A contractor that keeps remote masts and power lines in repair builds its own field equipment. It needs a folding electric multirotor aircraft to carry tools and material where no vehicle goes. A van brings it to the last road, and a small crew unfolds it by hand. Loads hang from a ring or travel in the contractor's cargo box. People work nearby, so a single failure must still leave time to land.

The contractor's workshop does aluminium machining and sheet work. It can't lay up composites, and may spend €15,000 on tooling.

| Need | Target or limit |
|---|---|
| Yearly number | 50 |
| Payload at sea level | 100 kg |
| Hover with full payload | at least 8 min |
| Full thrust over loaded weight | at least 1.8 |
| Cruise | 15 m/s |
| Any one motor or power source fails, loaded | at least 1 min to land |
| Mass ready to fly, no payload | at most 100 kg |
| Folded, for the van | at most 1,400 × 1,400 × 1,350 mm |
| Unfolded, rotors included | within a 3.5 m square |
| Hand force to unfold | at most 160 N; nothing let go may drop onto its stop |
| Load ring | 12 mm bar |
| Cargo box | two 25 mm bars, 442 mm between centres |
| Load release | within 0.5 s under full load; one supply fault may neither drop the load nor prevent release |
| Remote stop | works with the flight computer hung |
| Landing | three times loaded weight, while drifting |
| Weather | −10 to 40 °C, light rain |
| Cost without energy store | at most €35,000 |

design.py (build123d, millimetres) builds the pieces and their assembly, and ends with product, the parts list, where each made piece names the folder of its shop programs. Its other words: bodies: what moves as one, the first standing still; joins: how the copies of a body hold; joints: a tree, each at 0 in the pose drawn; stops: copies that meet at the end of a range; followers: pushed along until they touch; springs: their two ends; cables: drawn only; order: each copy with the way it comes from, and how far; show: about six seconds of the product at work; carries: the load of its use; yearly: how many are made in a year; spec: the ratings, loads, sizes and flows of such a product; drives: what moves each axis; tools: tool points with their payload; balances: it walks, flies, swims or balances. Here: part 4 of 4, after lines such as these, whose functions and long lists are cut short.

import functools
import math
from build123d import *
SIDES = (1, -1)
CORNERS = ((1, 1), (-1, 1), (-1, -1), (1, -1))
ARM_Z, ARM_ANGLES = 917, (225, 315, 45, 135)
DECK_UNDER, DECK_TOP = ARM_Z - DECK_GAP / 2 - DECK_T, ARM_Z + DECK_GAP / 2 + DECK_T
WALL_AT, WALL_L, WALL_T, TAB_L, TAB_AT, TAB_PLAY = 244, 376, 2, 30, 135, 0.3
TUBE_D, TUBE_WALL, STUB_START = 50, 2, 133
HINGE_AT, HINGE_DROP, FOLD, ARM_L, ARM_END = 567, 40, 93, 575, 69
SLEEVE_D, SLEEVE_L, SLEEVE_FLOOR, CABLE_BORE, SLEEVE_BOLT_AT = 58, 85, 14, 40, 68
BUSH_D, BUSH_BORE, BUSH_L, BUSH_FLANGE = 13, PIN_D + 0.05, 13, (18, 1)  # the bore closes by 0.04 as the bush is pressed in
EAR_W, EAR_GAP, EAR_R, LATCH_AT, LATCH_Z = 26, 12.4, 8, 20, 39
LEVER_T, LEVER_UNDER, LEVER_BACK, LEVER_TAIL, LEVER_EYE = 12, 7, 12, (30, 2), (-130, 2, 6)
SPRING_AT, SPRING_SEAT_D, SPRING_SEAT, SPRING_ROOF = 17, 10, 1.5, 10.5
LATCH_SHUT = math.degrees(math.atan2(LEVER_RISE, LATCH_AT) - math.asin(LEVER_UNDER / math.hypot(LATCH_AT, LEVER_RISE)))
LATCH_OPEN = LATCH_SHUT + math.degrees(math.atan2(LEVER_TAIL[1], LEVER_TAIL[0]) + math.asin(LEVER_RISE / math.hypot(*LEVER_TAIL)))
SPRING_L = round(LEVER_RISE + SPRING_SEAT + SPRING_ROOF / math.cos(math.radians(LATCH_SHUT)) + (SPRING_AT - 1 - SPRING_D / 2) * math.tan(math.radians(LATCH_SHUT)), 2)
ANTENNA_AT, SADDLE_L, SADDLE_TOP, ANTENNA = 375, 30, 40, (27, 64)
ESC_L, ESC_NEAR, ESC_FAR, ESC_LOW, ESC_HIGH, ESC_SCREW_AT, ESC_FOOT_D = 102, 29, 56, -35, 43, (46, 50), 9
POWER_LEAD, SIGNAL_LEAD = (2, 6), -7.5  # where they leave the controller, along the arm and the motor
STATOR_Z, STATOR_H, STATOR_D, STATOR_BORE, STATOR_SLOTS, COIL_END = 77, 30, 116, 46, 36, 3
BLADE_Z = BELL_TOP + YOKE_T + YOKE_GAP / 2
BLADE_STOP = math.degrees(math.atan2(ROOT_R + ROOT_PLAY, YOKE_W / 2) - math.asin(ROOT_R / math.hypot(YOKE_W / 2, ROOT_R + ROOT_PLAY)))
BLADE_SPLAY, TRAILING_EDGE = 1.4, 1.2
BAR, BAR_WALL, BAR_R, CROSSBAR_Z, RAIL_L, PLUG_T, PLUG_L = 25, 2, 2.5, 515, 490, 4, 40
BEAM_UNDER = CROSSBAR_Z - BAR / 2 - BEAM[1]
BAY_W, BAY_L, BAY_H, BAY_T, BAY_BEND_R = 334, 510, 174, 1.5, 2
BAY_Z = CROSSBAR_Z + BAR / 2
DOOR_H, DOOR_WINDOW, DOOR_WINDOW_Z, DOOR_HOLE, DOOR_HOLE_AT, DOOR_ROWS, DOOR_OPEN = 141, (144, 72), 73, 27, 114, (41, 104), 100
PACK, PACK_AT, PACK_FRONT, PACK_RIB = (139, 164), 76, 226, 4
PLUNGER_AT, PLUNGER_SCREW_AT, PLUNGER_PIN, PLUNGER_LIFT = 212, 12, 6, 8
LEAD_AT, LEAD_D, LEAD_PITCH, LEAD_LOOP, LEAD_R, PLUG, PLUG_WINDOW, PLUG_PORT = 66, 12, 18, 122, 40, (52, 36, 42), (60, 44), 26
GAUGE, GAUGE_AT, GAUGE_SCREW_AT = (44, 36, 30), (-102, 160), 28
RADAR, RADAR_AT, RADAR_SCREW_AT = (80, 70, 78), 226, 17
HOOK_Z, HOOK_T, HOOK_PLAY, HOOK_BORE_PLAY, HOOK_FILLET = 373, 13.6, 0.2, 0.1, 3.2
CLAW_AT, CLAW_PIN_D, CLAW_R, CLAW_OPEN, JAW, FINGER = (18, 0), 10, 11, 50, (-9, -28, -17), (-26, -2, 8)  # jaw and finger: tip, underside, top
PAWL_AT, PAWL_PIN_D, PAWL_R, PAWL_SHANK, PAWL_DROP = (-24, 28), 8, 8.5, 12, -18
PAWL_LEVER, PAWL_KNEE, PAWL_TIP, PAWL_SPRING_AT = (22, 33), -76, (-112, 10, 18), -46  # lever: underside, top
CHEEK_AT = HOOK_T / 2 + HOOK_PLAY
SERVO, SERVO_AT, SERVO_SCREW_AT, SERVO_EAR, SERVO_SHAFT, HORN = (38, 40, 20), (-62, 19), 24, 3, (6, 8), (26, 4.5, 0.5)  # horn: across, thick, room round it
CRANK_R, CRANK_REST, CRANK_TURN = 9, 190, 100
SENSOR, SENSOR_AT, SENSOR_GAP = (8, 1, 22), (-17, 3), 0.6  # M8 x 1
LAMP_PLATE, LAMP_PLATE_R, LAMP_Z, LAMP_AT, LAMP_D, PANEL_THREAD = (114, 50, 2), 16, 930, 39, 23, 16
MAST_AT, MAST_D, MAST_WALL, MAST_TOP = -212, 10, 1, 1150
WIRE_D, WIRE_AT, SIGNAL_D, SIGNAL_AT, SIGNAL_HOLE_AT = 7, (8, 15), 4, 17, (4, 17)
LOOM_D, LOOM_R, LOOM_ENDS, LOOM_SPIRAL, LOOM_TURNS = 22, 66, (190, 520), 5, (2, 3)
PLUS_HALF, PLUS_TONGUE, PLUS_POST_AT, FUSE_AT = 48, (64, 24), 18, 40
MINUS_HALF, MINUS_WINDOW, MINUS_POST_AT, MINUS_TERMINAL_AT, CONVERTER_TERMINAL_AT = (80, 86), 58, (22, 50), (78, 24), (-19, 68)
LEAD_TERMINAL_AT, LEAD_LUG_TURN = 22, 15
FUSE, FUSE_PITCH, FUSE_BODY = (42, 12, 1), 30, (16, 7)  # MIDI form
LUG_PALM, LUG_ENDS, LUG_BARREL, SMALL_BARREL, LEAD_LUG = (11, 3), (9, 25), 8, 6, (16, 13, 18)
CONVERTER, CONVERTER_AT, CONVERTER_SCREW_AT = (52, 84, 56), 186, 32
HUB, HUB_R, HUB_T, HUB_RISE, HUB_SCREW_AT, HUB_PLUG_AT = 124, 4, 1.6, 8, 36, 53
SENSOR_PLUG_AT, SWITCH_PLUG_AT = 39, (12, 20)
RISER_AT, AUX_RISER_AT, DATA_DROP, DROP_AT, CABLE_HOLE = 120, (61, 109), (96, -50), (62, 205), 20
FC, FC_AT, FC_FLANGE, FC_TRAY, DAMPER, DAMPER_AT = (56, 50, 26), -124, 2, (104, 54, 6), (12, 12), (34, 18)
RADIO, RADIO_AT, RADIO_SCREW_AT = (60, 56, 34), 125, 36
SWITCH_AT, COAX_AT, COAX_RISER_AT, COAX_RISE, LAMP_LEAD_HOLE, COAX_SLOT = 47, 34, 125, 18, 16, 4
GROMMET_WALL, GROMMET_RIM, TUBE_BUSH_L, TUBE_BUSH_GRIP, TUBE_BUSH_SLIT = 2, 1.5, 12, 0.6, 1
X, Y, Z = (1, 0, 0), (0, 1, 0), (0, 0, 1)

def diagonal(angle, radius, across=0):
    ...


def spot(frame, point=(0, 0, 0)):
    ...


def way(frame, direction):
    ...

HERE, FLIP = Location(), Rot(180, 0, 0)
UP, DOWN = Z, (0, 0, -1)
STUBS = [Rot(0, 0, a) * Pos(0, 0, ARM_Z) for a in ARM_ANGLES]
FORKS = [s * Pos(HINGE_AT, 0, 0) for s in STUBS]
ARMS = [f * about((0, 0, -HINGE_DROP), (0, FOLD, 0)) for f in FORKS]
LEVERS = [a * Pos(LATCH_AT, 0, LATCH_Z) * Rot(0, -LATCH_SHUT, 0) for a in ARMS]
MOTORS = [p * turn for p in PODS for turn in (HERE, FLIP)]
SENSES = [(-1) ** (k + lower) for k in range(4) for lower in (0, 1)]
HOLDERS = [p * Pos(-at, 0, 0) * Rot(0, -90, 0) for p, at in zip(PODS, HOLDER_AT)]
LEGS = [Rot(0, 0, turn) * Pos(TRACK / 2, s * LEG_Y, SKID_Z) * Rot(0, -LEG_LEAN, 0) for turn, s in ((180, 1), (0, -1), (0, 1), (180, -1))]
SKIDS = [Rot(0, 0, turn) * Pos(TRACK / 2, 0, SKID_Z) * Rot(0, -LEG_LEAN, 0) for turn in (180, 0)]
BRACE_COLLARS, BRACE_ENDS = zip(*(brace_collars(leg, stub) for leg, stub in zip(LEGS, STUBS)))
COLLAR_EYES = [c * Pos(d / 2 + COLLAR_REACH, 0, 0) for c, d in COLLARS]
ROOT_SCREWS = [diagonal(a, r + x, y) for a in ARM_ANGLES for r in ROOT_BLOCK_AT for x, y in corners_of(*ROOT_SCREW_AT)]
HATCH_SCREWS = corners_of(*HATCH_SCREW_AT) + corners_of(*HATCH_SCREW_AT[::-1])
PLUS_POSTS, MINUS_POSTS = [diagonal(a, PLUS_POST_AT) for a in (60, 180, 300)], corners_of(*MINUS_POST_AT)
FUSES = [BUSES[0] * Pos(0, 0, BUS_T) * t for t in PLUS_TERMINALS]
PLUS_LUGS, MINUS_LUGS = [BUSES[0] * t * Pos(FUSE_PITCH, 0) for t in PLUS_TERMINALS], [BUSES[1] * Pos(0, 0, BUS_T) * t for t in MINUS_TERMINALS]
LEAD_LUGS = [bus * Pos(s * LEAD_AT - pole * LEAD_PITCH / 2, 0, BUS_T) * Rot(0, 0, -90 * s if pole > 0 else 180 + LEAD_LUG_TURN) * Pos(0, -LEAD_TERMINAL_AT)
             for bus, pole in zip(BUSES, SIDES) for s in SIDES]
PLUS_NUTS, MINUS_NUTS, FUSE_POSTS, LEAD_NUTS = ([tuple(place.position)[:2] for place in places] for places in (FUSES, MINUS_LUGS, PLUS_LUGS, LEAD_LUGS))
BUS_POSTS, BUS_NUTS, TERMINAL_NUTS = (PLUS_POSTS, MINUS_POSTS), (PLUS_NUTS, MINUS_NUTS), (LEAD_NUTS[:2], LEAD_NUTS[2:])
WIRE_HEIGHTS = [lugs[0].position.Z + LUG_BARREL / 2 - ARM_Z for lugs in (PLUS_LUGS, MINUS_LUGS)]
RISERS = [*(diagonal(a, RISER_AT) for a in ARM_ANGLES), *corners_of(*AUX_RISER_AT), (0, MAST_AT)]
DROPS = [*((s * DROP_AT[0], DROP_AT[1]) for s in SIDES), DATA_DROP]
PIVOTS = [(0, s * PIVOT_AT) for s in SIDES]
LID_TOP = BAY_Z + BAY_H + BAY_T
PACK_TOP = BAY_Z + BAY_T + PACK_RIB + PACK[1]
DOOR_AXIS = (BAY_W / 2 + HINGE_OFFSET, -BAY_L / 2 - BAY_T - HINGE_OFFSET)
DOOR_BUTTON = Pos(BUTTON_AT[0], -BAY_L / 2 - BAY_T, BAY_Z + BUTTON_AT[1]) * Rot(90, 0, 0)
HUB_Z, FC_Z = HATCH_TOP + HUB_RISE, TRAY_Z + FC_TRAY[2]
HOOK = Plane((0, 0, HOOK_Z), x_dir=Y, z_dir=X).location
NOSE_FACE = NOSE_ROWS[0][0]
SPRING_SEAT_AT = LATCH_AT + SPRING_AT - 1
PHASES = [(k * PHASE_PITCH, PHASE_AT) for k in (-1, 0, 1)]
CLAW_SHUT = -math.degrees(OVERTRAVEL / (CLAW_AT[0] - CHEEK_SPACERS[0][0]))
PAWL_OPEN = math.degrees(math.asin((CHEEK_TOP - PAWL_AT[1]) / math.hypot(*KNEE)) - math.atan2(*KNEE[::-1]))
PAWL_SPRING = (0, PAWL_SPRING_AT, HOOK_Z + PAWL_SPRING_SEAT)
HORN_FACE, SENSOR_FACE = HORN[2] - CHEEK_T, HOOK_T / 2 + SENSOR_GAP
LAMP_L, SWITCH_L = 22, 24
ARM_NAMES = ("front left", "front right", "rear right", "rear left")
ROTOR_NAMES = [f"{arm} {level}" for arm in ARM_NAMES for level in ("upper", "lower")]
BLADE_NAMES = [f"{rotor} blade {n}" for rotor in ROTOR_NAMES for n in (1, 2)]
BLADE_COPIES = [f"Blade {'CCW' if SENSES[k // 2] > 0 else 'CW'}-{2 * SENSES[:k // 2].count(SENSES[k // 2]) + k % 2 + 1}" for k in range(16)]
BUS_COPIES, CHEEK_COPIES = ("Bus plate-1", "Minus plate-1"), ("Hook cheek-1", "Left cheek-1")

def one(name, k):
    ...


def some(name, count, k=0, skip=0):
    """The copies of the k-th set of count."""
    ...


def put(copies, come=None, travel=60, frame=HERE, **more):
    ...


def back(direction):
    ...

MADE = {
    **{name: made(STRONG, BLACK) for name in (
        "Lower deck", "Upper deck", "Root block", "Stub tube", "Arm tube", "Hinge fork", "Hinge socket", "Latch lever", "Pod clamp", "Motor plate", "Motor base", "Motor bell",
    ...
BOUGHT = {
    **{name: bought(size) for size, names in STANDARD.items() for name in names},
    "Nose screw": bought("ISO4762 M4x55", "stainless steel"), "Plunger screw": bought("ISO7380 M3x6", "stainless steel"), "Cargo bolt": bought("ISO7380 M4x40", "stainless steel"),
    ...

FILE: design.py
BODIES = {
    "frame": ["Lower deck-1"],
    **{f"{arm} arm": [one("Hinge socket", k), one("Arm tube", k), one("Latch pin", k), one("Latch spring", k), one("Arm cap", k), *some("Sleeve bolt", 2, 4 + k), one("Hinge liner", 4 + k),
                      *(one(name, k) for name in ("Hinge pin", "Hinge washer", "Hinge nut", "Drag pin")), *(c for name in ("Drag arm", "Drag lining", "Disc spring") for c in some(name, 2, k)),
                      *(c for name in ("Motor plate", "Motor controller", "Pod cover", "Light strip", "Motor base", "Stator", "Exit bush", "Pod pin") for c in some(name, 2, k)),
                      *(c for name in ("Pod clamp", "Pod bolt", "Controller screw", "Cover screw", "Bearing outer ring") for c in some(name, 4, k)),
                      *some("Pod screw", 8, k), *some("Motor screw", 8, k)]
       for k, arm in enumerate(ARM_NAMES)},
    **{f"{arm} lever": [one("Latch lever", k), one("Safety pin", k)] for k, arm in enumerate(ARM_NAMES)},
    **{f"{arm} foam": [one("Blade holder", k), one("Holder tongue", k)] for k, arm in enumerate(ARM_NAMES)},
    **{f"{rotor} bell": [*(one(name, k) for name in ("Motor bell", "Motor shaft", "Shaft shim", "Tail shim", "Shaft clip", "Magnet ring", "Blade yoke", "Cap plate")),
                         *(c for name in ("Bearing inner ring", "Blade pivot", "Blade nut") for c in some(name, 2, k)), *some("Propeller screw", 4, k), *some("Blade washer", 4, k)]
       for k, rotor in enumerate(ROTOR_NAMES)},
    **{name: [BLADE_COPIES[k]] for k, name in enumerate(BLADE_NAMES)},
    "claw": ["Hook claw-1"], "pawl": ["Hook pawl-1"],
    **{f"crank {k + 1}": [one("Servo output", k), one("Crank screw", k)] for k in range(2)},
    "door": ["Bay door-1", *some("Door hinge leaf", 2), *some("Hinge rivet", 4)],
    "turn button": ["Button wing-1"],
    **{f"plunger {k + 1}": [one("Plunger knob", k)] for k in range(2)},
}

JOINS = [
    *(join for k in range(4) for join in (
        [one("Stub tube", k), one("Hinge fork", k), "glue"], [one("Arm tube", k), one("Hinge socket", k), "glue"], [one("Arm cap", k), one("Arm tube", k), "glue"],
        [one("Tube bush", k), one("Stub tube", k), "press"], [one("Hinge liner", k), one("Hinge fork", k), "glue"], [one("Hinge liner", 4 + k), one("Hinge socket", k), "glue"],
        [one("Catch pin", k), one("Hinge fork", k), "press"], [one("Latch pin", k), one("Hinge socket", k), "press"],
        # The ball lock pin is parked loosely in the lever's eye; for flight it is moved by hand into fork and claw
        [one("Safety pin", k), one("Latch lever", k), "snap"],
        [one("Holder tongue", k), one("Blade holder", k), "glue"],
        *([bush, one("Hinge fork", k), "press"] for bush in some("Flanged bush", 2, k)),
        [one("Drag pin", k), one("Hinge socket", k), "press"], *([*pair, "glue"] for pair in zip(some("Drag lining", 2, k), some("Drag arm", 2, k))),
        *([block, one("Stub tube", k), "glue"] for block in some("Root block", 2, k)),
        *([half, one("Arm tube", k), "clamp"] for half in some("Pod clamp", 4, k)),
        [one("Leg tube", k), one("Leg socket", k), "clamp"], [one("Leg tube", k), one("Skid tee", k), "clamp"], [one("Skid tube", k in (1, 2)), one("Skid tee", k), "glue"],
        [one("Skid foot", k), one("Skid tube", k // 2), "press"], [one("Rail plug", k), one("Cargo rail", k // 2), "glue"],
        [one("Leg collar", k), one("Leg tube", k), "clamp"], [one("Leg collar", 4 + k), one("Leg tube", k), "clamp"], [one("Arm collar", k), one("Stub tube", k), "clamp"],
        *([end, one("Brace tube", k), "glue"] for end in some("Brace end", 2, k)))),
    *(join for k in range(8) for join in (
        [one("Stator", k), one("Motor base", k), "glue"], [one("Magnet ring", k), one("Motor bell", k), "glue"], [one("Motor shaft", k), one("Motor bell", k), "press"],
        [one("Light strip", k), one("Pod cover", k), "glue"], [one("Exit bush", k), one("Arm tube", k // 2), "glue"], [one("Pod pin", k), one("Pod clamp", 2 * k), "press"],
        # The shaft slides into its bearings and is set in retaining compound, so no pressing force passes through the balls
        *([ring, one("Motor base", k), "press"] for ring in some("Bearing outer ring", 2, k)), *([ring, one("Motor shaft", k), "glue"] for ring in some("Bearing inner ring", 2, k)))),
    *(join for k in range(2) for join in (
        [one("Antenna saddle", k), one("Stub tube", 2 + k), "glue"], [one("Antenna", k), one("Antenna saddle", k), "glue"],
        [one("Nose nut", k), "Front wall-1", "press"], [one("Gauge nut", k), "Bay lid-1", "press"], *([spacer, CHEEK_COPIES[k], "press"] for spacer in some("Cheek spacer", 2)),
        *([nut, BUS_COPIES[k], "press"] for nut in some("Bus nut", len(FUSES), k) + some("Terminal nut", 2, k)),
        # A pack slides between its guides and is locked by its plunger, and its plug is held by sprung contacts and a latch and pulls out by hand
        [one("Battery pack", k), "Bay tray-1", "rests"], [one("Battery plug", k), one("Battery pack", k), "press"])),
    *([nut, "Bay lid-1", "press"] for nut in some("Plunger nut", 4)),
    ["Mast-1", "Nose-1", "glue"], ["GNSS puck-1", "Mast-1", "glue"], ["Canopy gasket-1", "Canopy-1", "glue"],
]

HOLDER_OFF = 700
RAISED = {arm: {f"{arm} holder": HOLDER_OFF, f"{arm} latch": LATCH_OPEN, f"{arm} fold": FOLD} for arm in ARM_NAMES}
SPLAYS = [BLADE_SPLAY * (k // 2 % 2) for k in range(16)]


def hinge(name, on, moves, frame, at, axis, **more):
    return {"name": name, "type": "hinge", "on": on, "moves": moves, "at": spot(frame, at), "axis": way(frame, axis), **more}


JOINTS = [
    *(joint for k, arm in enumerate(ARM_NAMES) for joint in (
        hinge(f"{arm} fold", "frame", f"{arm} arm", FORKS[k], (0, 0, -HINGE_DROP), back(Y), range=[0, FOLD], after={f"{arm} holder": HOLDER_OFF, f"{arm} latch": LATCH_OPEN},
              holds_by=[one("Latch lever", k), one("Catch pin", k)]),
        hinge(f"{arm} latch", f"{arm} arm", f"{arm} lever", LEVERS[k], (0, 0, 0), Y, range=[0, LATCH_OPEN]),
        {"name": f"{arm} holder", "type": "slide", "on": f"{arm} arm", "moves": f"{arm} foam", "at": spot(HOLDERS[k]), "axis": way(HOLDERS[k], Y), "range": [0, HOLDER_OFF], "loose": True})),
    *(hinge(f"{rotor} rotor", f"{ARM_NAMES[k // 2]} arm", f"{rotor} bell", MOTORS[k], (0, 0, STATOR_Z), Z, after=RAISED[ARM_NAMES[k // 2]]) for k, rotor in enumerate(ROTOR_NAMES)),
    *(hinge(f"{name} fold", f"{ROTOR_NAMES[k // 2]} bell", name, MOTORS[k // 2], (*PIVOTS[k % 2], BLADE_Z), (0, 0, -SIDES[k % 2]), after=RAISED[ARM_NAMES[k // 4]],
            range=[-BLADE_STOP - SPLAYS[k], 180 + BLADE_STOP - SPLAYS[k]], holds_by=[some("Blade washer", 4, k // 2)[k % 2], BLADE_COPIES[k]]) for k, name in enumerate(BLADE_NAMES)),
    *(hinge(f"release servo {k + 1}", "frame", f"crank {k + 1}", HOOK, (*SERVO_AT, s * CHEEK_AT), DOWN, range=[0, CRANK_TURN]) for k, s in enumerate(SIDES)),
    hinge("pawl", "frame", "pawl", HOOK, (*PAWL_AT, 0), DOWN, range=[0, PAWL_OPEN]),
    hinge("release", "frame", "claw", HOOK, (*CLAW_AT, 0), UP, range=[CLAW_SHUT, CLAW_OPEN], after={"release servo 1": CRANK_TURN}, holds_by=["Hook claw-1", "Hook pawl-1"]),
    hinge("door button", "frame", "turn button", DOOR_BUTTON, (0, 0, 0), Z, range=[0, 90], holds_by=["Button stud-1", "Button wing-1"]),
    hinge("door", "frame", "door", HERE, (*DOOR_AXIS, BAY_Z + DOOR_H / 2), Z, range=[0, DOOR_OPEN], after={"door button": 90}, holds_by="hand"),
    *({"name": f"pack lock {k + 1}", "type": "slide", "on": "frame", "moves": f"plunger {k + 1}", "at": (s * PACK_AT, -PLUNGER_AT, LID_TOP), "axis": Z, "range": [0, PLUNGER_LIFT],
       "holds_by": [one("Plunger body", k), one("Plunger knob", k)]} for k, s in enumerate(SIDES)),
]

STOPS = [
    *({"joint": f"{arm} fold", "at": at, "between": [one("Hinge socket", k), one("Hinge fork", k)]} for k, arm in enumerate(ARM_NAMES) for at in (0, FOLD)),
    *({"joint": f"{arm} latch", "at": at, "between": [one("Latch lever", k), one("Hinge socket", k)]} for k, arm in enumerate(ARM_NAMES) for at in (0, LATCH_OPEN)),
    *({"joint": f"{name} fold", "at": at - SPLAYS[k], "between": [BLADE_COPIES[k], one("Blade yoke", k // 2)]} for k, name in enumerate(BLADE_NAMES) for at in (-BLADE_STOP, 180 + BLADE_STOP)),
    *({"joint": "pawl", "at": at, "between": ["Hook pawl-1", other]} for at, other in ((0, "Cheek spacer-1"), (PAWL_OPEN, "Hook beam-1"))),
    *({"joint": "release", "at": at, "between": ["Hook claw-1", one("Cheek spacer", k)]} for k, at in enumerate((CLAW_SHUT, CLAW_OPEN))),
    {"joint": "door", "at": 0, "between": ["Bay door-1", "Bay tray-1"]}, {"joint": "door", "at": DOOR_OPEN, "between": ["Door hinge leaf-1", "Door hinge base-1"]},
]


def motor_steps(k):
    m, blades = MOTORS[k], (2 * k, 2 * k + 1)
    bearings = [list(pair) for pair in zip(some("Bearing outer ring", 2, k), some("Bearing inner ring", 2, k))]
    return [
        {"group": f"bell {k + 1}", "steps": [put(one("Motor bell", k)), put(one("Motor shaft", k), UP, 100, m), put(one("Shaft shim", k), DOWN, 70, m), put(one("Magnet ring", k), DOWN, 70, m)]},
        {"group": f"clamp {k + 1}", "steps": [put(one("Pod clamp", 2 * k)), put(one("Pod pin", k), DOWN, 30, m)]},
        {"group": f"plate {k + 1}", "steps": [put(one("Motor plate", k)), put(f"@clamp {k + 1}", DOWN, 30, m), put(one("Pod clamp", 2 * k + 1), DOWN, 30, m), put(some("Pod screw", 4, k), UP, 20, m)]},
        {"group": f"motor {k + 1}", "steps": [
            put(one("Motor base", k)), put(bearings[0], DOWN, 20, m), put(bearings[1], UP, 20, m), put(one("Stator", k), UP, 40, m), put(f"@bell {k + 1}", UP, 70, m),
            put(one("Tail shim", k), DOWN, 20, m), put(one("Shaft clip", k), back(X), 60, m), put(f"@plate {k + 1}", DOWN, 30, m), put(some("Motor screw", 4, k), DOWN, 20, m)]},
        {"group": f"cover {k + 1}", "steps": [put(one("Pod cover", k)), put(one("Light strip", k), Y, 15, m)]},
        {"group": f"propeller {k + 1}", "steps": [
            put(one("Blade yoke", k)), put(some("Blade pivot", 2, k), DOWN, 50, m), put(some("Blade washer", 2, 2 * k), UP, 45, m),
            *(put(BLADE_COPIES[n], UP, 70, m) for n in blades),
            put(some("Blade washer", 2, 2 * k + 1), UP, 30, m), put(one("Cap plate", k), UP, 30, m), put(some("Blade nut", 2, k), UP, 20, m)]},
    ]


def arm_steps(k):
    a, pair = ARMS[k], (2 * k, 2 * k + 1)
    return [*motor_steps(pair[0]), *motor_steps(pair[1]), {"group": f"arm {k + 1}", "steps": [
        put(one("Hinge socket", k)), put(one("Drag pin", k), Y, 60, a),
        put(one("Hinge liner", 4 + k), X, 100, a), put(one("Arm tube", k), X, 90, a), *(put(screw, (0, 0, s), 20, a) for screw, s in zip(some("Sleeve bolt", 2, 4 + k), SIDES)),
        *(put(one("Exit bush", n), Y, 20, MOTORS[n]) for n in pair),
        put(one("Latch spring", k), UP, 30, a), put(one("Latch lever", k), UP, 40, a), put(one("Latch pin", k), Y, 40, a), put(one("Safety pin", k), Y, 40, a),
        put(one("Arm cap", k), X, 20, a), *(put(f"@motor {n + 1}", UP, 110, MOTORS[n]) for n in pair), *(put(some("Pod bolt", 2, n), UP, 80, MOTORS[n]) for n in pair),
        *(step for n in pair for step in (put(one("Motor controller", n), Y, 50, MOTORS[n]), put(some("Controller screw", 2, n), UP, 20, MOTORS[n]),
                                          put(f"@cover {n + 1}", Y, 45, MOTORS[n]), put(some("Cover screw", 2, n), Y, 20, MOTORS[n]),
                                          put(f"@propeller {n + 1}", UP, 40, MOTORS[n]), put(some("Propeller screw", 4, n), UP, 50, MOTORS[n])))]}]


def stub_steps(k):
    s = STUBS[k]
    return {"group": f"stub {k + 1}", "steps": [
        put(one("Hinge fork", k)), *(put(bush, path=[way(s, (0, -side * (BUSH_L + 0.5), 0)), way(s, (30, 0, 0))]) for bush, side in zip(some("Flanged bush", 2, k), SIDES)),
        put(one("Catch pin", k), Y, 40, s), put(one("Hinge liner", k), back(X), 100, s), put(one("Stub tube", k), back(X), 90, s),
        *(put(screw, (0, 0, up), 20) for screw, up in zip(some("Sleeve bolt", 2, k), SIDES)),
        put(one("Arm collar", k), back(X), 340, s), *([put(one("Antenna saddle", k - 2), back(X), 270, s), put(one("Antenna", k - 2), UP, 20)] if k > 1 else []),
        *(put(block, back(X), 200, s) for block in some("Root block", 2, k)[::-1]), put(some("Block screw", 2, k), Y, 20, s)]}


def hanging_steps(k):
    """The arm's loom is drawn through the stub as the arm is hung. Its bush, lugs and fuses go in through the deck's opening, and its two signal plugs up through a grommet."""
    s, drags = STUBS[k], [f"drag arm {2 * k + n + 1}" for n in range(2)]
    inward, upward = (lambda by: way(s, (-by, 0, 0))), (lambda by: (0, 0, by))
    return [
        put(f"@arm {k + 1}", X, 300, s),
        *(step for group, arm, lining, side in zip(drags, some("Drag arm", 2, k), some("Drag lining", 2, k), SIDES) for step in (
            {"group": group, "steps": [put(arm), put(lining, (0, -side, 0), 10, s)]}, put(f"@{group}", (0, side, 0), 20, s))),
        *(put(disc, Y, 20, s) for disc in some("Disc spring", 2, k)), put(one("Hinge pin", k), Y, 90, s), put(one("Hinge washer", k), back(Y), 30, s), put(one("Hinge nut", k), back(Y), 30, s),
        {"group": f"holder {k + 1}", "steps": [put(one("Blade holder", k)), put(one("Holder tongue", k), back(X), 80, ARMS[k])]},
        put(f"@holder {k + 1}", Y, 220, HOLDERS[k]),
        put(one("Tube bush", k), path=[inward(30), upward(8), inward(24), upward(80)]),
        put(some("Wire lug", 2, 4 + k), path=[upward(24), inward(22), upward(50)]), put(some("Lug screw", 2, k), UP, 70),
        put(some("Wire lug", 2, k), UP, 60), put(some("Motor fuse", 2, k), UP, 60), put(some("Fuse screw", 4, k), UP, 60),
    ]


def collar_bolt_steps(k):
    return [put(one("Collar bolt", k), Y, 55, COLLAR_EYES[k]), put(one("Collar nut", k), back(Y), 20, COLLAR_EYES[k])]


def pinch_step(k):
    return put(one("Pinch screw", k), Y, 20, COLLAR_EYES[k])


def cross_bolt_steps(k, frame, head):
    return [put(one("Leg bolt", k), head, 65, frame), put(one("Leg nut", k), back(head), 20, frame)]


def leg_steps(k):
    ends, seats = some("Brace end", 2, k), BRACE_COLLARS[k]
    return [
        {"group": f"brace {k + 1}", "steps": [put(one("Brace tube", k)), *(put(end, DOWN, 40, frame) for end, frame in zip(ends, BRACE_ENDS[k]))]},
        put(f"@brace {k + 1}", X, 60, seats[1]), *collar_bolt_steps(8 + k), put(one("Leg collar", 4 + k), DOWN, 60, LEGS[k]), *collar_bolt_steps(4 + k),
        put(one("Leg tube", k), DOWN, 170, LEGS[k]), *cross_bolt_steps(4 + k, LEGS[k], (0, SIDES[k % 2], 0)), put(one("Leg collar", k), DOWN, 560, LEGS[k]),
        pinch_step(8 + k), pinch_step(4 + k),
    ]


def skid_steps(n):
    legs, frame = ((0, 3), (2, 1))[n], SKIDS[n]
    return [
        {"group": f"skid {n + 1}", "steps": [put(one("Skid tube", n)), *(put(one("Skid tee", k), (0, s, 0), 450, frame) for k, s in zip(legs, SIDES)),
                                             *(step for m in (0, 1) for step in cross_bolt_steps(8 + 2 * n + m, frame, back(X))),
                                             *(put(foot, (0, s, 0), 100, frame) for foot, s in zip(some("Skid foot", 2, n), SIDES))]},
        put(f"@skid {n + 1}", DOWN, 80, frame), *(step for k in legs for step in cross_bolt_steps(k, LEGS[k], (0, SIDES[k % 2], 0))),
    ]


def bus_steps(k):
    return [{"group": f"bus {k + 1}", "steps": [put(BUS_COPIES[k]), put(some("Bus nut", len(FUSES), k) + some("Terminal nut", 2, k), DOWN, 20)]},
            put(f"@bus {k + 1}", UP, 60), put(some("Bus screw", len(BUS_POSTS[k]), skip=k * len(PLUS_POSTS)), UP, 60),
            put(some("Small lug", 2, k) + some("Lead lug", 2, k), UP, 80), put(some("Terminal screw", 2, k), UP, 60)]


BAY_STEPS = [
    *({"group": f"servo {k + 1}", "steps": [put([one("Servo case", k), one("Servo output", k)]), put(one("Crank screw", k), (-s, 0, 0), 20)]} for k, s in enumerate(SIDES)),
    {"group": "cheeks", "steps": [
        put("Hook cheek-1"), put(some("Cheek spacer", 2), back(X), 30), put("Left cheek-1", back(X), 30),
        put("Hook claw-1", DOWN, 80), put("Hook pin-1", X, 50), put("Hook nut-1", back(X), 20), put("Hook pawl-1", back(Y), 90), put("Pawl pin-1", X, 50), put("Pawl nut-1", back(X), 20),
        put("Hook sensor-1", X, 20), put("Sensor nut-1", X, 20), *(step for k, s in enumerate(SIDES) for step in (put(f"@servo {k + 1}", (s, 0, 0), 30), put(some("Servo screw", 2, k), (s, 0, 0), 60))),
        put("Latch spring-5", UP, 30)]},
    {"group": "release", "steps": [
        put("Hook beam-1"), put("Seat screw-1", DOWN, 20), put("@cheeks", DOWN, 30), put(some("Hook sleeve", 4), UP, 90), put(some("Hook washer", 4), UP, 20), put(some("Hook bolt", 4), UP, 100),
        put(some("Bay sleeve", 2, 2), UP, 90)]},
    *({"group": f"beam {n + 1}", "steps": [put(one("Side beam", n)), put(some("Bay sleeve", 2, 1 - n), UP, 90)]} for n in range(2)),
    *({"group": f"crossbar {n + 1}", "steps": [put(one("Crossbar", n)), put(some("Bar sleeve", 6)[n::2], UP, 30)]} for n in range(2)),
    *({"group": f"rail {n + 1}", "steps": [
        put(one("Cargo rail", n)), *(put(one("Rail plug", k), (CORNERS[k][0], 0, 0), PLUG_L + 10) for k in (2 * n, 2 * n + 1)), put(some("Cargo fork", 2, n), (0, s, 0), 20),
        put(some("Cargo bolt", 4, n), (0, s, 0), 50), put(some("Cargo nut", 4, n), (0, -s, 0), 20), put(some("Bar sleeve", 6, 1)[n::2], UP, 30)]} for n, s in enumerate(SIDES)),
    {"group": "lid", "steps": [put("Bay lid-1"), put(some("Plunger nut", 4) + some("Gauge nut", 2), DOWN, 20), put("Battery gauge-1", UP, 20), put(some("Gauge screw", 2), UP, 40)]},
    {"group": "bay", "steps": [
        put("Bay tray-1"), put(some("Pack guide", 3), UP, 200), put(some("Bay bolt", 6), UP, 320),
        *(put(f"@{name} {n + 1}", DOWN, 150) for name in ("crossbar", "beam") for n in range(2)),
        put("@release", DOWN, 130), put("@rail 1", DOWN, 60), put("@rail 2", DOWN, 60), put(some("Eye nut", 4), DOWN, 20), put(some("Bay nut", 2), DOWN, 20),
        put("Radar-1", DOWN, 200), put(some("Radar screw", 2), UP, 200), put(some("Bay post", 4), UP, 180),
        *(put(some("Bay screw", 4, k), (s, 0, 0), 20) for k, s in enumerate(SIDES)), put("Bay back-1", Y, 20), put(some("Bay screw", 4, 2), Y, 20),
        put("@lid", UP, 20), put(some("Bay screw", 4, 3), UP, 20)]},
]

ORDER = [
    put("Lower deck-1"), put(some("Deck grommet", len(DROPS)), UP, 20),
    put(some("Leg socket", 4), DOWN, 30), put(some("Leg screw", 16), UP, 20), put(some("Feed-through", 2), DOWN, 30), put(some("Feed-through screw", 4), UP, 20),
    put(some("Deck spacer", 16), UP, 20), put(some("Spacer screw", 16, skip=8), DOWN, 20), put(some("Converter", 2), UP, 80), put(some("Converter screw", 4), DOWN, 20),
    put(some("Short bus post", len(MINUS_POSTS)) + some("Tall bus post", len(PLUS_POSTS + FUSE_POSTS)), UP, 80), put(some("Post screw", len(PLUS_POSTS + MINUS_POSTS + FUSE_POSTS)), DOWN, 20),
    *bus_steps(1), put(some("Lug screw", 2, 4), UP, 60), *bus_steps(0), put(some("Converter fuse", 2), UP, 50), put(some("Fuse screw", 4, 4), UP, 50),
    *(step for k in range(4) for step in (stub_steps(k), put(f"@stub {k + 1}", UP, 120))), put(some("Root screw", len(ROOT_SCREWS)), DOWN, 20),
    {"group": "rear wall", "steps": [put("Rear wall-1"), put("Arming switch-1", Y, 40), put("Panel nut-3", back(Y), 40)]},
    {"group": "front wall", "steps": [put("Front wall-1"), put(some("Nose nut", 2), Y, 20), put(some("Wall grommet", 2), back(Y), 20)]},
    put(some("Side wall", 2), UP, 90), put("@front wall", UP, 90), put("@rear wall", UP, 90), put("Upper deck-1", UP, 90), put(some("Deck grommet", len(RISERS), skip=len(DROPS)), UP, 20),
    put(some("Spacer screw", 8), UP, 20), put(some("Root screw", len(ROOT_SCREWS), 1), UP, 20),
    *(step for k in range(4) for step in leg_steps(k)), *skid_steps(0), *skid_steps(1),
    *BAY_STEPS, put("@bay", path=[(0, 0, -60), (0, -700, 0)]), *(step for k in range(4) for step in (*collar_bolt_steps(k), pinch_step(k))),
    *(step for k in range(4) for step in (*arm_steps(k), *hanging_steps(k))),
    {"group": "hatch", "steps": [put("Hatch-1"), put(some("Standoff", 4), UP, 20), put("Hub board-1", UP, 20), put(some("Avionics screw", 4), UP, 20)]},
    put(some("Damper", 4), UP, 20), put(["Controller tray-1", "Radio-1"], UP, 40), put("Flight controller-1", UP, 40), put(some("Tray screw", 4) + some("Avionics screw", 2, 2), UP, 50),
    put("@hatch", UP, 60), put(some("Hatch screw", len(HATCH_SCREWS)), UP, 60),
    {"group": "canopy", "steps": [put("Canopy-1"), put("Canopy gasket-1", DOWN, 20)]}, put("@canopy", UP, 70), put(some("Canopy screw", 4), UP, 20),
    {"group": "nose", "steps": [put("Nose-1"), put("Lamp plate-1", back(Y), 20), put(some("Lamp", 2), back(Y), 40), put(some("Panel nut", 2), Y, 60),
                                put("Mast-1", UP, 50), put("GNSS puck-1", UP, 40)]},
    put("@nose", back(Y), 160), put(some("Nose screw", 2), back(Y), 65), put(some("Canopy screw", 2, 2), UP, 60),
    put(some("Battery pack", 2), back(Y), BAY_L + 20), *(put([one("Plunger body", k), one("Plunger knob", k)], UP, 30) for k in range(2)), put(some("Plunger screw", 4), UP, 40),
    put("Bay door-1", back(Y), 20), put(["Button stud-1", "Button wing-1"], back(Y), 20), *(put([one("Door hinge leaf", k), one("Door hinge base", k)], (1, -1, 0), 40) for k in range(2)),
    put(some("Hinge rivet", 4), back(Y), 20), put(some("Hinge rivet", 4, 1), X, 20), put(some("Battery plug", 2), UP, 30),
]

def laid(body, frame, radius, *corners):
    """A cable's way from corner to corner, each rounded to the radius."""
    points = [Vector(c) for c in corners]
    runs = [(b - a).normalized() for a, b in zip(points, points[1:])]
    marks = [(points[0], runs[0])]
    for corner, into, out in zip(points[1:], runs, runs[1:]):
        reach = radius * math.tan(math.radians(into.get_angle(out)) / 2)
        marks += [(corner - into * reach, into), (corner + out * reach, out)]
    return [[body, spot(frame, p), way(frame, d)] for p, d in marks + [(points[-1], runs[-1])]]


def cable(d, finish, *ways):
    return {"d": d, "finish": finish, "through": [mark for w in ways for mark in w]}


def fixed(d, *corners):
    return cable(d, "black rubber", laid("frame", HERE, 3.3 * d, *corners))


POLE_COLOURS, HUB_TOP, LOW_LOOP, HIGH_LOOP = ("red rubber", "black rubber"), HUB_Z + HUB_T, DECK_TOP + 38, DECK_TOP + 48
FC_PORT, RADIO_PORT, UNDER_BAY, UNDER_WIRES = FC_Z + 20, DECK_TOP + 29, BEAM_UNDER + 60, ARM_Z - 20
COAX_WAY = ((ANTENNA_AT, 9, SADDLE_TOP - 4), (ANTENNA_AT, COAX_AT, SADDLE_TOP - 4), (ANTENNA_AT - 45, COAX_AT, TUBE_D / 2), (COAX_RISER_AT, COAX_AT, TUBE_D / 2),
            (COAX_RISER_AT, COAX_AT, DECK_TOP - ARM_Z + COAX_RISE))


def spiral(body, frame, start, end, turns):
    """A loom that winds loosely along a tube, from its axis to its axis."""
    steps, marks = 4 * turns, []
    for n in range(steps + 1):
        r, turn = LOOM_SPIRAL * (0 < n < steps), n * math.pi / 2
        along = Vector((end - start) / turns / math.tau, -r * math.sin(turn), r * math.cos(turn)).normalized()
        marks.append([body, spot(frame, (start + (end - start) * n / steps, r * math.cos(turn), r * math.sin(turn))), way(frame, along)])
    return marks


def arm_cables(k):
    arm, stub, gripped = f"{ARM_NAMES[k]} arm", STUBS[k], STUB_START + TUBE_BUSH_L
    (start, end), bend, laid_up = LOOM_ENDS, (LOOM_R - HINGE_DROP) * math.tan(math.radians(FOLD / 2)), (WIRE_D / 2, WIRE_D + 2)
    yield cable(LOOM_D, "black rubber", spiral("frame", stub, start, HINGE_AT - bend, LOOM_TURNS[0]), spiral(arm, ARMS[k], bend, end, LOOM_TURNS[1]))
    for side, motor in zip(SIDES, MOTORS[2 * k:2 * k + 2]):
        (plus, minus), (x, y) = (side * y for y in WIRE_AT), (MINUS_TERMINAL_AT[0] + LUG_ENDS[1], side * MINUS_TERMINAL_AT[1])
        ways = [(FUSE_AT + FUSE_PITCH + LUG_ENDS[1], plus), (gripped, plus)], [(x, y), (x + 6, y), (STUB_START - 6, minus), (gripped, minus)]
        for pole, colour, z, corners in zip(SIDES, POLE_COLOURS, WIRE_HEIGHTS, ways):
            yield cable(WIRE_D, colour, laid("frame", stub, 22, *((*p, z) for p in corners)), [["frame", spot(stub, (start, side * laid_up[0], pole * laid_up[0])), way(stub, X)]])
            # Taken in the controller's own frame, so that the one that is turned over gets the same poles
            at, high = POWER_LEAD[0], -pole * POWER_LEAD[1]
            yield cable(WIRE_D, colour, [[arm, spot(motor, (end - ARM_L, laid_up[0], -pole * laid_up[0])), way(motor, X)]],
                        laid(arm, motor, 22, (at - 22, laid_up[0], high), (at, laid_up[0], high), (at, ESC_NEAR, high))[1:])
        y, (hole, z) = side * SIGNAL_AT, SIGNAL_HOLE_AT
        yield cable(SIGNAL_D, "black rubber",
                    laid("frame", stub, 13, (HUB_PLUG_AT, y, HUB_TOP - ARM_Z), (HUB_PLUG_AT, y, LOW_LOOP - ARM_Z), (RISER_AT, side * hole, LOW_LOOP - ARM_Z), (RISER_AT, side * hole, z), (gripped, side * hole, z)),
                    [["frame", spot(stub, (start, side * SIGNAL_D / 2, laid_up[1])), way(stub, X)]])
        yield cable(SIGNAL_D, "black rubber", laid(arm, motor, 12.5, (end - ARM_L, laid_up[1], 0), (SIGNAL_LEAD, laid_up[1], 0), (SIGNAL_LEAD, ESC_NEAR, 0)))
        for at in PHASES:
            yield cable(6, "black rubber", laid(arm, motor, 0, (*at, ESC_HIGH), (*at, STATOR_Z - COIL_END)))
    yield cable(1.5, "black rubber", [[f"{ARM_NAMES[k]} lever", spot(LEVERS[k], (LEVER_EYE[0], LEVER_T / 2 + 11.5, LEVER_EYE[1] - 5.5)), way(STUBS[k], (-1, 0, -0.3))],
                                      ["frame", spot(FORKS[k], (-LATCH_AT, EAR_W / 2 - 3, LATCH_Z + EAR_R)), way(STUBS[k], (-0.6, 0, -1))]])


def in_riser(corner, place):
    """A lead's place in one of the four grommets beside the hatch, outward from its middle."""
    return tuple(c * (at + off) for c, at, off in zip(corner, AUX_RISER_AT, place))


def from_hub(socket, riser, depth, *rest):
    """From a socket of the hub board, over and down through the upper deck."""
    return fixed(4, (*socket, HUB_TOP), (*socket, HIGH_LOOP), (*riser, HIGH_LOOP), (*riser, depth), *rest)


def to_underside(s, socket, place, x, *rest):
    drop, behind = (s * (DROP_AT[0] + place[0] - 2), DROP_AT[1]), BAY_L / 2 + 14
    return from_hub((s * socket, HUB_PLUG_AT), in_riser((s, 1), place), ARM_Z, (*drop, ARM_Z), (*drop, LID_TOP + 90), (x, behind, LID_TOP + 20), (x, behind, UNDER_BAY), *rest)


PORT_Z, GNSS_RISER = PACK_TOP + PLUG_PORT, in_riser((-1, -1), (-2, -4))


def battery_core(lug):
    """From the plug's boot back along the lid, round a loop that lets the plug be lifted out, and up through the gland to its lug."""
    x, _, top = spot(lug, (0, LEAD_TERMINAL_AT, -LEAD_LUG[2]))
    start, high = x + math.copysign(PACK_AT - LEAD_AT, x), PORT_Z + 2 * LEAD_R + 4
    return cable(LEAD_D, "black rubber", laid("frame", HERE, LEAD_R, (start, PLUG[1] / 2 + 8, PORT_Z), (start, LEAD_LOOP, PORT_Z), (x, LEAD_LOOP, high), (x, 0, high), (x, 0, top)))


def converter_wires(k):
    """One converter's pair from the bus, which runs low under an arm's wires, and its lead up to the hub board."""
    turn, face, high = Rot(0, 0, 180 * k), CONVERTER_AT - CONVERTER[0] / 2, ARM_Z + 15
    for lug, colour, (y, inlet) in zip((PLUS_LUGS[8 + k], MINUS_LUGS[8 + k]), POLE_COLOURS, ((116, 28), (108, 20))):
        x, start, z = spot(turn * lug, (LUG_ENDS[1], 0, SMALL_BARREL / 2))
        yield cable(4, colour, laid("frame", turn, 13, (x, start, z), (x, y, z), (42, y, UNDER_WIRES), (130, inlet, UNDER_WIRES), (face, inlet, UNDER_WIRES)))
    riser, (x, y) = diagonal(45, RISER_AT - 5), diagonal(45, RISER_AT - 5, -72)
    yield cable(5, "black rubber", laid("frame", turn, 16, (face, y, high), (x, y, high), (*riser, high), (*riser, HIGH_LOOP), (HUB_PLUG_AT, 0, HIGH_LOOP), (HUB_PLUG_AT, 0, HUB_TOP)))


def data_leads():
    """The packs' CAN lead: from the hub board down to the right plug, in a slack loop on to the left plug, and on to the gauge."""
    inner, outer, low = PACK_AT - PLUG[0] / 2, PACK_AT + PLUG[0] / 2, LID_TOP + 4
    yield from_hub((HUB_PLUG_AT, -HUB_PLUG_AT), in_riser((1, -1), (0, 0)), UNDER_WIRES, (*DATA_DROP, UNDER_WIRES), (*DATA_DROP, LID_TOP + 110),
                   (outer + 24, -69, PORT_Z + 20), (outer + 24, 0, PORT_Z), (outer, 0, PORT_Z))
    yield fixed(4, (inner, 0, PORT_Z), (-8, 0, PORT_Z), (-8, -46, PORT_Z - 4), (36, -46, low + 4), (36, 34, low), (-26, 34, low), (-26, 0, PORT_Z), (-inner, 0, PORT_Z))
    yield fixed(4, (-outer, 0, PORT_Z), (-outer - 26, 0, PORT_Z), (-outer - 26, 50, low), (GAUGE_AT[0] - 10, 105, low + 6), (GAUGE_AT[0] - 10, GAUGE_AT[1] - GAUGE[1] / 2, low + 6))


# Supply rails
#   66.6 V, 150 A in empty hover, 440 A loaded, 1,270 A at full thrust and 1,500 A at the motors' peak torque: two 18S 49 Ah packs in parallel, each good for 250 A, and for 750 A over 10 s.
#     One alone carries the load for two minutes, long enough to set it down or drop it, and then flies the empty aircraft home.
#     Each has its own fuse, and reaches the two bus plates by a latching plug and two 50 mm2 cores, through a gland to bolted lugs.
#     Each of the eight motor controllers (120 A, 200 A peak) has its own 150 A fuse on the plus plate and a 16 mm2 pair from bolted lugs, and drives its stator by three 10 mm2 phase wires.
#     The motors have no brake or encoder: the controller reads the angle from the windings.
#   12 V twice, 4.5 A at most each: two 10 A converters, each on a 30 A fuse and a 4 mm2 pair from the bus. Their rails are never joined, so a short takes down one of them only.
#     The right rail feeds release servo 1 (4 A), the claw's sensor (0.5 A) and the battery gauge (0.5 A), the left one release servo 2 (4 A), lamps (1 A) and radar (0.5 A), each by its own fuse and lead.
#     The radio draws on both, through a 1.5 A fuse and a diode from each.
#   5 V twice, 0.8 A: a regulator on each 12 V rail, behind its own fuse, diode and capacitor, goes to one of the two supply inputs of the flight controller, which feeds the GNSS puck.
#   Signals: the flight controller's loom ends on the hub board, and a three-core lead (throttle, enable, ground) goes from there to each motor controller.
#     Each throttle and enable has its own series resistor, so that a shorted lead stops one motor only.
#   Release: each servo has its own signal, and either lifts the pawl in 0.25 s; the sensor tells the flight controller that the claw is shut.
#   Battery data: each pack's BMS sends voltage, current, charge and temperature by CAN, through its plug and the hub board, to the flight controller, which warns, limits the current and lands.
#   Stop: the radio's stop output pulls down the enable of all eight controllers, past the flight controller. So does opening both poles of the switch on the rear wall, which is set with the rotors at rest:
#     closing it starts nothing until the pilot arms by radio from outside the rotors. Pulling both plugs isolates the aircraft.
# Each arm's six wires are its controllers' own leads, which run as one loom in a slit corrugated nylon conduit from the pod to the rubber bush that grips them.
# The loom parts from the aircraft at four bolted lugs under the hatch and two plugs on the hub board.
# Raising the arm frees 52 mm of loom, which slides through the hinge liners and widens its spiral in both tubes from 5 to 12 mm; no bend is tighter than 66.
CABLES = [
    *(c for k in range(4) for c in arm_cables(k)),
    *(battery_core(lug) for lug in LEAD_LUGS),
    *(c for k in range(2) for c in converter_wires(k)),
    *data_leads(),
    *(fixed(3, *((*diagonal(90 - 45 * s, r, s * across), ARM_Z + z) for r, across, z in COAX_WAY), (s * RADIO[0] / 2, RADIO_AT, DECK_TOP + COAX_RISE)) for s in SIDES),
    fixed(5, (0, FC_AT + FC[1] / 2, FC_PORT), (0, -HUB_PLUG_AT, FC_PORT), (0, -HUB_PLUG_AT, HUB_TOP)),
    fixed(4, (0, RADIO_AT - RADIO[1] / 2, RADIO_PORT), (0, HUB_PLUG_AT, RADIO_PORT), (0, HUB_PLUG_AT, HUB_TOP)),
    fixed(4, (0, MAST_AT, MAST_TOP), (0, MAST_AT, ARM_Z + 5), (*GNSS_RISER, ARM_Z + 5), (*GNSS_RISER, FC_PORT), (-FC[0] / 2, GNSS_RISER[1], FC_PORT)),
    from_hub((-HUB_PLUG_AT, -HUB_PLUG_AT), in_riser((-1, -1), (1, 5)), LAMP_Z + 3, (-LAMP_AT, -WALL_AT + 40, LAMP_Z + 3), (-LAMP_AT, NOSE_FACE - LAMP_PLATE[2] + LAMP_L, LAMP_Z + 3)),
    fixed(4, *((x, y, LAMP_Z - 3) for x, y in ((-LAMP_AT, NOSE_FACE - LAMP_PLATE[2] + LAMP_L), (-LAMP_AT, -WALL_AT + 20), (LAMP_AT, -WALL_AT + 20), (LAMP_AT, NOSE_FACE - LAMP_PLATE[2] + LAMP_L)))),
    from_hub(SWITCH_PLUG_AT, in_riser((1, 1), (-5, 1)), ARM_Z, (SWITCH_AT, 180, ARM_Z), (SWITCH_AT, WALL_AT + WALL_T / 2 - SWITCH_L, ARM_Z)),
    *(to_underside(s, HUB_PLUG_AT, (4.5, -3), s * 50, (s * 50, SERVO_AT[0], UNDER_BAY), (s * 50, SERVO_AT[0], HOOK_Z + SERVO_AT[1] + SERVO[2] / 2)) for s in SIDES),
    to_underside(1, SENSOR_PLUG_AT, (-0.5, -4), 45, (45, SENSOR_AT[0], UNDER_BAY), (45, SENSOR_AT[0], HOOK_Z + SENSOR_AT[1]), (SENSOR_FACE + SENSOR[2], SENSOR_AT[0], HOOK_Z + SENSOR_AT[1])),
    to_underside(-1, SENSOR_PLUG_AT, (-0.5, -4), -35, (-35, RADAR[1] / 2 - RADAR_AT, UNDER_BAY)),
]

product = {
    "name": "Folding heavy-lift coaxial octocopter",
    "yearly": 50,
    "pieces": {name: {"folder": name.lower().replace(" ", "_"), **piece} for name, piece in MADE.items()} | BOUGHT,
    "bodies": BODIES,
    "joins": JOINS,
    "joints": JOINTS,
    "stops": STOPS,
    "followers": [{"joint": "pawl", "between": ["Hook pawl-1", *some("Crank screw", 2)], "toward": -1}],
    "springs": [*({"copy": one("Latch spring", k), "from": [f"{arm} arm", spot(ARMS[k], (SPRING_SEAT_AT, 0, SLEEVE_D / 2 - SPRING_SEAT))],
                   "to": [f"{arm} lever", spot(ARMS[k], (SPRING_SEAT_AT, 0, SLEEVE_D / 2 - SPRING_SEAT + SPRING_L))]} for k, arm in enumerate(ARM_NAMES)),
                {"copy": "Latch spring-5", "from": ["frame", (0, PAWL_SPRING_AT, BEAM_UNDER)], "to": ["pawl", PAWL_SPRING]}],
    # A rotor takes 16 N m at 1,790 rpm in loaded hover, and 34 N m for 59 kgf at 2,600; its controller's 200 A give 40 N m
    # Under 100 kg the finger presses the pawl with 430 N. Dry, that takes 1 N m at a crank, or 55 N on the lever; the crank runs to its dead centre, so it can't stall on a stop
    "drives": [*({"joint": f"{rotor} rotor", "by": [one("Stator", k), one("Magnet ring", k)], "rated": 20, "peak": 40, "speed": 2600 * 6} for k, rotor in enumerate(ROTOR_NAMES)),
               *({"joint": f"release servo {k + 1}", "by": [one("Servo case", k), one("Servo output", k)], "rated": 1.5, "peak": 4, "speed": 400} for k in range(2))],
    "tools": [{"on": "Hook claw-1", "at": (0, 0, HOOK_Z + JAW[2]), "payload_kg": 100}],
    "carries": [{"on": ["Hook claw-1"], "newtons": 981}],
    "balances": True,
    "cables": CABLES,
    "order": ORDER,
    "show": [
        {"move": {f"{arm} holder": HOLDER_OFF for arm in ARM_NAMES} | {f"{arm} latch": LATCH_OPEN for arm in ARM_NAMES}, "seconds": 0.7},
        {"move": {f"{arm} fold": FOLD for arm in ARM_NAMES}, "seconds": 1.5},
        {"move": {f"{arm} latch": LATCH_SHUT for arm in ARM_NAMES}, "seconds": 0.3},
        {"move": {f"{name} fold": 90 - splay for name, splay in zip(BLADE_NAMES, SPLAYS)}, "light": True, "seconds": 1},
        {"move": {f"{rotor} rotor": 720 * SENSES[k - k % 2] for k, rotor in enumerate(ROTOR_NAMES)}, "seconds": 2, "steady": True},
        {"move": {f"{rotor} rotor": 900 * SENSES[k - k % 2] for k, rotor in enumerate(ROTOR_NAMES)} | {f"release servo {k + 1}": CRANK_TURN for k in range(2)}, "seconds": 0.5, "steady": True},
        {"move": {f"{rotor} rotor": 1080 * SENSES[k - k % 2] for k, rotor in enumerate(ROTOR_NAMES)} | {"release": CLAW_OPEN}, "seconds": 0.5, "steady": True},
        {"move": {f"{rotor} rotor": 1440 * SENSES[k - k % 2] for k, rotor in enumerate(ROTOR_NAMES)} | {f"release servo {k + 1}": 0 for k in range(2)}, "seconds": 1, "steady": True},
    ],
    "spec": {"grams": 81000, "volts": 66.6},
}
